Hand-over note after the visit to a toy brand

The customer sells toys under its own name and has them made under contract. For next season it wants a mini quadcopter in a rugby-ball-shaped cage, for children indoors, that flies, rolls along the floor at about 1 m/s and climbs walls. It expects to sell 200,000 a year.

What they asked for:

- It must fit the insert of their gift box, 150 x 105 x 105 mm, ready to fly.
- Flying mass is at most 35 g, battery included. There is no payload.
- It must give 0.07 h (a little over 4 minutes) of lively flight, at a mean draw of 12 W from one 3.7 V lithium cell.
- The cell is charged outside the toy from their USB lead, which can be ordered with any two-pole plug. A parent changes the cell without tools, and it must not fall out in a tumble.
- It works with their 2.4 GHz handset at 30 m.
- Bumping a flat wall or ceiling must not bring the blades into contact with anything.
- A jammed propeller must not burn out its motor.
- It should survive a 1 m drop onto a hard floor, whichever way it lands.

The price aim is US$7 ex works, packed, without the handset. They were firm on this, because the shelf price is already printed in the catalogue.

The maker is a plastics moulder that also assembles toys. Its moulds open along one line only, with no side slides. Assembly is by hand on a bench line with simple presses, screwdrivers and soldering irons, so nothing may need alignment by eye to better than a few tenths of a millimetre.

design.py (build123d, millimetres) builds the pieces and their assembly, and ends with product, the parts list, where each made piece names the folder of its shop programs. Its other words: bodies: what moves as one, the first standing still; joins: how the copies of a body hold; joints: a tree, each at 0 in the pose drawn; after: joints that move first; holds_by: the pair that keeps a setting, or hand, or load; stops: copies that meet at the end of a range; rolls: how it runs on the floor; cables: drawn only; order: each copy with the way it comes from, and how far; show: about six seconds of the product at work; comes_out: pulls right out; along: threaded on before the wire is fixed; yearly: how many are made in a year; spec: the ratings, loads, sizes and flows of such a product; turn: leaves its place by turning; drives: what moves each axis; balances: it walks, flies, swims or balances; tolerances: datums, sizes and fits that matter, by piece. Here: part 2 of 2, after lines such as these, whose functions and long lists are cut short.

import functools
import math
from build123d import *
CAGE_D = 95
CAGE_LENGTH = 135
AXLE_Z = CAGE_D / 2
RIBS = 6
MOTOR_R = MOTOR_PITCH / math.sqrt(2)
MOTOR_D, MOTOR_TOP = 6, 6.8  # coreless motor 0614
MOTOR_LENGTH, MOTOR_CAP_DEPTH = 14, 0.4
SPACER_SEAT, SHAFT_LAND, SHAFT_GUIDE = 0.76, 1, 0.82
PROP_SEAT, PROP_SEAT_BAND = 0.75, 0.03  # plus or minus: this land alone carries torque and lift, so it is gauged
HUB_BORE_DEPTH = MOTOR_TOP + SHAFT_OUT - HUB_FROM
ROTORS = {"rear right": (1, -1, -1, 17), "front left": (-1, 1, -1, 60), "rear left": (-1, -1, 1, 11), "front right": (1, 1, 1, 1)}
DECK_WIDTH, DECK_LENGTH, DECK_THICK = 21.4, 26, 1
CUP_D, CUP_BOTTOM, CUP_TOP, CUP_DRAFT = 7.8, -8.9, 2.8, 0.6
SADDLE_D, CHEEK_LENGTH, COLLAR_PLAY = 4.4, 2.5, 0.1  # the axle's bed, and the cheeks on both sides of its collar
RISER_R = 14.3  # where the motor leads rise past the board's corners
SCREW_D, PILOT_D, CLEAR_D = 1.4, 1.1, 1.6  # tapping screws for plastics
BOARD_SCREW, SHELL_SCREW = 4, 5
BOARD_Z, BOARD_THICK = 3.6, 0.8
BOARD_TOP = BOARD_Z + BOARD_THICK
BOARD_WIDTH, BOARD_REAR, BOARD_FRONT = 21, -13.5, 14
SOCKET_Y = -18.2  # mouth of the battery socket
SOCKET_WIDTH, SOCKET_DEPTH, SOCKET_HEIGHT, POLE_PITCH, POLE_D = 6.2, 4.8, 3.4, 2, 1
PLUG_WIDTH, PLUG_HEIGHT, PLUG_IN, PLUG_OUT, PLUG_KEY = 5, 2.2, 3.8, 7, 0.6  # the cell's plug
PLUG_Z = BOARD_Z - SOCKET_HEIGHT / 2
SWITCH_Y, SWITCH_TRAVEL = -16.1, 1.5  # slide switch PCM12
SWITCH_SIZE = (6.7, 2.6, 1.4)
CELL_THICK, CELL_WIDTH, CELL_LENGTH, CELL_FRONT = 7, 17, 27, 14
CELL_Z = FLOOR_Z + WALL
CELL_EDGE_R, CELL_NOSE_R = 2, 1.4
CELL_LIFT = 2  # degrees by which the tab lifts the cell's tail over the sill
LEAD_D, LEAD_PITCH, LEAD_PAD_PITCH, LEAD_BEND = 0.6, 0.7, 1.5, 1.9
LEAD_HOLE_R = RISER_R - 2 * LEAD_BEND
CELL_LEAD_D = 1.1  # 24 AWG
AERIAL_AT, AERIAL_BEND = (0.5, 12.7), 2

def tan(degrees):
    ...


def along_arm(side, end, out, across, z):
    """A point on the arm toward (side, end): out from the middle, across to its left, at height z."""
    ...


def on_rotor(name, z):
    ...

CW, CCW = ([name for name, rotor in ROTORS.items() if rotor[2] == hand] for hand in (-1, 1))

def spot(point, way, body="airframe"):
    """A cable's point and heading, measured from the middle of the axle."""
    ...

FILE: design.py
def motor_lead(name, pole, colour):
    """Out of the brush cap, up between the cup's ribs, along the arm's channel, up past the board's corner and in a slack loop into its hole from above."""
    side, end = ROTORS[name][:2]
    lane = -pole * side * end  # the plus lead lies outboard
    cap, run, climb = MOTOR_TOP - MOTOR_LENGTH + MOTOR_CAP_DEPTH, -DECK_THICK - 2 * LEAD_D, MOTOR_R - CUP_D / 2 - LEAD_D
    inward, up, down, loop = (-side, -end, 0), (0, 0, 1), (0, 0, -1), BOARD_TOP - BOARD_THICK / 2
    way = [(MOTOR_R, cap, down), (MOTOR_R - LEAD_BEND, cap - LEAD_BEND, inward), (climb + LEAD_BEND, cap - LEAD_BEND, inward), (climb, cap, up),
           (climb, run - LEAD_BEND, up), (climb - LEAD_BEND, run, inward), (RISER_R + LEAD_BEND, run, inward), (RISER_R, run + LEAD_BEND, up)]
    through = [spot(along_arm(side, end, out, lane * LEAD_PITCH / 2, z), heading) for out, z, heading in way]
    way = [(RISER_R, loop, up), (RISER_R - LEAD_BEND, loop + LEAD_BEND, inward), (LEAD_HOLE_R, loop, down)]
    through += [spot(along_arm(side, end, out, lane * LEAD_PAD_PITCH / 2, z), heading) for out, z, heading in way]
    return {"d": LEAD_D, "finish": f"{colour} plastic", "through": through}


def cell_lead(pole, colour):
    """From the cell's protection board in a loop round the bridge to the plug."""
    low, back = CELL_Z + CELL_THICK / 2, SOCKET_Y - PLUG_OUT
    x, loop = pole * POLE_PITCH / 2, (PLUG_Z - low) / 2
    return {"d": CELL_LEAD_D, "finish": f"{colour} plastic", "through": [
        spot((x, CELL_FRONT - CELL_LENGTH, low), (0, -1, 0), "battery"), spot((x, back, low), (0, -1, 0), "battery"),
        spot((x, back - loop, low + loop), (0, 0, 1), "plug"), spot((x, back, PLUG_Z), (0, 1, 0), "plug")]}


def aerial():
    """Close to a quarter wave of wire, which lies along the left cheek of the canopy."""
    (x, y), z = AERIAL_AT, BOARD_Z - AERIAL_BEND
    ahead, cheek = y + 2 * AERIAL_BEND, -BOARD_WIDTH / 2 - LEAD_D
    return {"d": LEAD_D, "finish": "white plastic", "through": [
        spot((x, y, BOARD_Z), (0, 0, -1)), spot((x, y + AERIAL_BEND, z), (0, 1, 0)), spot((x - AERIAL_BEND, ahead, z), (-1, 0, 0)),
        spot((cheek / 2, ahead, z), (-1, 0, 0)), spot((cheek, ahead + cheek / 2, z), (0, -1, 0)), spot((cheek, SADDLE_D / 2, z), (0, -1, 0))]}


MOTOR_NAME = "coreless motor 6 x 14, shaft 0.8 x 6.8, 3.7 V, 1.15 A, 1 ohm, 60000 rpm without load"
CELL_NAME = "lithium polymer pouch cell 701725, 3.7 V, 250 mAh, 25 C, 50 C in bursts, with protection board, leads and pull tab"
SWITCH_NAME = "slide switch PCM12, SPDT, surface mount"
GREEN, BLACK, WHITE = "#8ef04e plastic", "#232126 plastic", "white plastic"
MOTORS = {name: f"{'CW' if name in CW else 'CCW'} motor {{}}-{(CW if name in CW else CCW).index(name) + 1}" for name in ROTORS}
CANS, SHAFTS = ({name: motor.format(part) for name, motor in MOTORS.items()} for part in ("can", "shaft"))
SPACERS = {name: f"Propeller spacer-{k + 1}" for k, name in enumerate(ROTORS)}
PROPS = {name: f"{'Black' if 'rear' in name else 'White'} {'CW' if name in CW else 'CCW'} propeller-1" for name in ROTORS}
CELL_NOSE, CELL_WAY = [0, CELL_FRONT - CELL_NOSE_R, AXLE_Z + CELL_Z], [0, -1, tan(CELL_LIFT)]
RODS = [f"Tie rod-{k + 1}" for k in range(RIBS)]


def screw_entry(length):
    return {"bought": f"TAPPING {SCREW_D}x{length}", "finish": "nickel"}


def spin(turns):
    return {f"{name} rotor": rotor[2] * 360 * turns for name, rotor in ROTORS.items()}


product = {
    "name": "Mini quadcopter in a rolling cage",
    "yearly": 200000,
    "pieces": {
        "Frame": {"folder": "frame", "material": "PA6", "finish": BLACK},
        "Canopy": {"folder": "canopy", "material": "ABS", "finish": GREEN},
        "Lower shell": {"folder": "lower_shell", "material": "ABS", "finish": GREEN},
        "Axle": {"folder": "axle", "material": "stainless steel 304, hard-drawn", "finish": "stainless steel"},  # yields above 710 MPa
        "Flight board": {"folder": "flight_board", "material": "FR4", "finish": "green"},
        "Battery pad": {"folder": "battery_pad", "material": "foam", "finish": "black foam"},
        "Propeller spacer": {"folder": "propeller_spacer", "material": "acetal (POM)", "finish": WHITE},
        "Black CW propeller": {"folder": "propeller_cw", "material": "PA6", "finish": BLACK},
        "White CW propeller": {"folder": "propeller_cw", "material": "PA6", "finish": WHITE},
        "Black CCW propeller": {"folder": "propeller_ccw", "material": "PA6", "finish": BLACK},
        "White CCW propeller": {"folder": "propeller_ccw", "material": "PA6", "finish": WHITE},
        "Dome": {"folder": "dome", "material": "PA6", "finish": GREEN},
        "Hub sleeve": {"folder": "hub_sleeve", "material": "PA6", "finish": GREEN},
        "Axle bush": {"folder": "axle_bush", "material": "PA6", "finish": BLACK},
        "Tie rod": {"folder": "tie_rod", "material": "PA6", "finish": BLACK},
        "CW motor can": {"bought": f"{MOTOR_NAME}, red and blue leads", "material": "steel, nickel plated", "finish": "nickel", "grams": 1.6},
        "CW motor shaft": {"bought": f"{MOTOR_NAME}, red and blue leads", "material": "stainless steel", "finish": "steel", "grams": 0.1},
        "CCW motor can": {"bought": f"{MOTOR_NAME}, white and black leads", "material": "steel, nickel plated", "finish": "nickel", "grams": 1.6},
        "CCW motor shaft": {"bought": f"{MOTOR_NAME}, white and black leads", "material": "stainless steel", "finish": "steel", "grams": 0.1},
        # the cell comes with its leads and plug, though they are listed apart
        "Cell": {"bought": CELL_NAME, "material": "foil pouch, lithium polymer", "finish": "silver foil", "grams": 6.8},
        "Battery plug": {"bought": "plug BT2.0, 2 poles at 2.0, 9 A, on the battery's leads", "material": "nylon", "finish": "#ece8d2 plastic", "grams": 0.22},
        "Battery socket": {"bought": "board socket BT2.0, 2 poles at 2.0, 9 A, right angle", "material": "nylon", "finish": "#ece8d2 plastic", "grams": 0.2},
        "Switch case": {"bought": SWITCH_NAME, "material": "steel", "finish": "dark grey steel", "grams": 0.08},
        "Switch slider": {"bought": SWITCH_NAME, "material": "nylon", "finish": "#e8d8b0 plastic", "grams": 0.01},
        "Inspection sticker": {"bought": "self-adhesive paper label, 11 round", "material": "paper", "finish": "white paper", "grams": 0.01},
        "Board screw": screw_entry(BOARD_SCREW),
        "Shell screw": screw_entry(SHELL_SCREW),
    },
    "tolerances": {prop.rsplit("-", 1)[0]: {"features": [
        {"at": [PROP_SEAT / 2, 0, HUB_BORE_DEPTH - SHAFT_LAND / 2], "size": [-PROP_SEAT_BAND, PROP_SEAT_BAND]}]} for prop in PROPS.values()},
    "bodies": {
        "airframe": ["Frame-1"],
        "cage": [f"{piece}-{k}" for piece in ("Dome", "Hub sleeve", "Axle bush") for k in (1, 2)] + RODS,
        **{f"{name} rotor": [SHAFTS[name], SPACERS[name], PROPS[name]] for name in ROTORS},
        "switch": ["Switch slider-1"],
        "battery": ["Cell-1"],
        "plug": ["Battery plug-1"],
    },
    "joins": [
        ["Battery pad-1", "Frame-1", "glue"],  # pad and sticker are self-adhesive
        ["Inspection sticker-1", "Lower shell-1", "glue"],
        ["Battery socket-1", "Flight board-1", "solder"],
        ["Switch case-1", "Flight board-1", "solder"],
        *[[CANS[name], "Frame-1", join] for name in ROTORS for join in ("clamp", "snap")],
        *[[on[name], SHAFTS[name], "press"] for name in ROTORS for on in (SPACERS, PROPS)],
        # sleeves and bushes stop on the floors of their seats, and the axle shuts them in
        *[[f"Hub sleeve-{k}", f"Dome-{k}", "press"] for k in (1, 2)],
        *[[f"Axle bush-{k}", f"Hub sleeve-{k}", "press"] for k in (1, 2)],
        *[[rod_copy, f"Dome-{k}", "snap"] for rod_copy in RODS for k in (1, 2)],
    ],
    "joints": [
        {"name": "cage", "type": "hinge", "on": "airframe", "moves": "cage", "at": [0, 0, AXLE_Z], "axis": [1, 0, 0]},
        *[{"name": f"{name} rotor", "type": "hinge", "on": "airframe", "moves": f"{name} rotor", "at": list(on_rotor(name, MOTOR_TOP).position), "axis": [0, 0, 1]}
          for name in ROTORS],
        {"name": "switch", "type": "slide", "on": "airframe", "moves": "switch", "at": [0, SWITCH_Y, AXLE_Z + BOARD_TOP + SWITCH_SIZE[2] / 2], "axis": [1, 0, 0],
         "range": [0, SWITCH_TRAVEL], "holds_by": ["Switch slider-1", "Switch case-1"]},
        {"name": "plug", "type": "slide", "on": "airframe", "moves": "plug", "at": [0, SOCKET_Y, AXLE_Z + PLUG_Z], "axis": [0, -1, 0],
         "range": [0, PLUG_IN], "comes_out": True, "holds_by": ["Battery plug-1", "Battery socket-1"]},
        # the cell's tail is lifted against the pad, and it is drawn out over the sill
        {"name": "battery", "type": "turn-slide", "on": "airframe", "moves": "battery", "at": CELL_NOSE, "axis": CELL_WAY, "about": [-1, 0, 0],
         "range": {"slide": [0, CELL_LENGTH], "turn": [0, CELL_LIFT]}, "after": {"plug": PLUG_IN, "battery.turn": CELL_LIFT}, "comes_out": True, "holds_by": ["Battery pad-1", "Cell-1"]},
    ],
    "stops": [{"joint": "switch", "at": end, "between": ["Switch slider-1", "Switch case-1"]} for end in (0, SWITCH_TRAVEL)]
             + [{"joint": "battery.slide", "at": 0, "between": ["Cell-1", "Lower shell-1"]},
                {"joint": "plug", "at": 0, "between": ["Battery plug-1", "Battery socket-1"]}],
    # Direct drives. Each gives 0.63 mN m and 12 g of lift at 36000 rpm and 1.15 A; stalled, 1.9 mN m at 3.2 A until the controller cuts back.
    # With the drop in cell, leads and MOSFETs, the four lift 49 g on a full cell and 43 g on a half-empty one.
    "drives": [{"joint": f"{name} rotor", "by": [CANS[name], SHAFTS[name]], "rated": 0.00063, "peak": 0.0019, "speed": 36000 * 6} for name in ROTORS],
    "balances": True,
    "rolls": {"along": [0, 1, 0], "wheels": [["cage", "Dome-1", "Dome-2"]]},
    # Rails: CELL 3.7 V from the cell through its protection board, leads, plug, socket J1 and the 6 A fuse F1: 2.3 A in a hover, 4.6 A at full throttle.
    #        VBAT 3.7 V, which the slide switch SW1 turns on through the high-side MOSFET Q5; off, it cuts all drives.
    #        +2V8 from the regulator U4, 30 mA, for the controller U1, the inertial sensor U2, the radio U3 and two LEDs.
    # Motors M1 to M4, 1.15 A each: VBAT on the red or white lead, a low-side MOSFET Q1 to Q4 and a shunt R13 to R16 on the blue or black one.
    # The controller holds each to 1.5 A, 6 A in all, and stops one that stays there for 0.2 s. Four stalled draw 9 A for the millisecond before it acts.
    # The aerial is soldered to the radio's matching network. Nothing crosses to the cage.
    "cables": [
        *[motor_lead(name, pole, colour) for name in ROTORS for pole, colour in zip((1, -1), ("red", "blue") if name in CW else ("white", "black"))],
        cell_lead(1, "red"), cell_lead(-1, "black"), aerial(),
    ],
    # The motor leads are soldered by hand from above once the board is screwed down, and the aerial before it goes in; the order has no step for either.
    # The second dome is snapped onto the rods by hand, one socket after the other, though the order has it as one move
    "order": [
        {"put": ["Frame-1"]},
        {"put": ["Axle-1"], "from": [0, 0, 1], "travel": 15},
        {"put": ["Battery pad-1"], "from": [0, 0, -1], "travel": 10},
        *[{"put": [CANS[name], SHAFTS[name]], "from": [0, 0, 1], "travel": 20} for name in ROTORS],
        {"group": "board", "steps": [
            {"put": ["Flight board-1"]},
            {"put": ["Battery socket-1"], "from": [0, 0, -1], "travel": 8},
            {"put": ["Switch case-1", "Switch slider-1"], "from": [0, 0, 1], "travel": 8}]},
        {"put": ["@board"], "from": [0, 0, 1], "travel": 20},
        {"put": ["Board screw-1", "Board screw-2"], "from": [0, 0, 1], "travel": 15},
        {"put": ["Lower shell-1"], "from": [0, 0, -1], "travel": 20},
        {"put": ["Canopy-1"], "from": [0, 0, 1], "travel": 20},
        {"put": ["Shell screw-1", "Shell screw-2", "Shell screw-3"], "from": [0, 0, -1], "travel": 20},
        {"put": ["Inspection sticker-1"], "from": [0, 0, -1], "travel": 10},
        {"put": list(SPACERS.values()), "from": [0, 0, 1], "travel": 12},
        {"put": list(PROPS.values()), "from": [0, 0, 1], "travel": 12},
        {"group": "right half", "steps": [
            {"put": ["Dome-1"]},
            {"put": ["Hub sleeve-1"], "from": [-1, 0, 0], "travel": 55},
            {"put": ["Axle bush-1"], "from": [-1, 0, 0], "travel": 35},
            {"put": RODS, "from": [-1, 0, 0], "travel": 10}]},
        {"put": ["@right half"], "from": [1, 0, 0], "travel": 65},
        {"group": "left half", "steps": [
            {"put": ["Dome-2"]},
            {"put": ["Hub sleeve-2"], "from": [1, 0, 0], "travel": 55},
            {"put": ["Axle bush-2"], "from": [1, 0, 0], "travel": 35}]},
        {"put": ["@left half"], "from": [-1, 0, 0], "travel": 35},
        {"put": ["Cell-1"], "from": CELL_WAY, "travel": 65, "turn": {"at": CELL_NOSE, "axis": [-1, 0, 0], "angle": CELL_LIFT}},
        {"put": ["Battery plug-1"], "from": [0, -1, 0], "travel": 10},
    ],
    "show": [
        {"move": spin(3), "light": True, "seconds": 1.5},
        {"move": {**spin(11), "roll": 300}, "seconds": 2.5, "steady": True},
        {"move": {**spin(19), "roll": 0}, "seconds": 2.5, "steady": True},
    ],
    "spec": {
        "size": [CAGE_LENGTH, CAGE_D, CAGE_D],
        "grams": 31,
        "volts": 3.7,
        "watts": 12,  # the mean of a lively flight
        "run_hours": 0.07,
    },
}
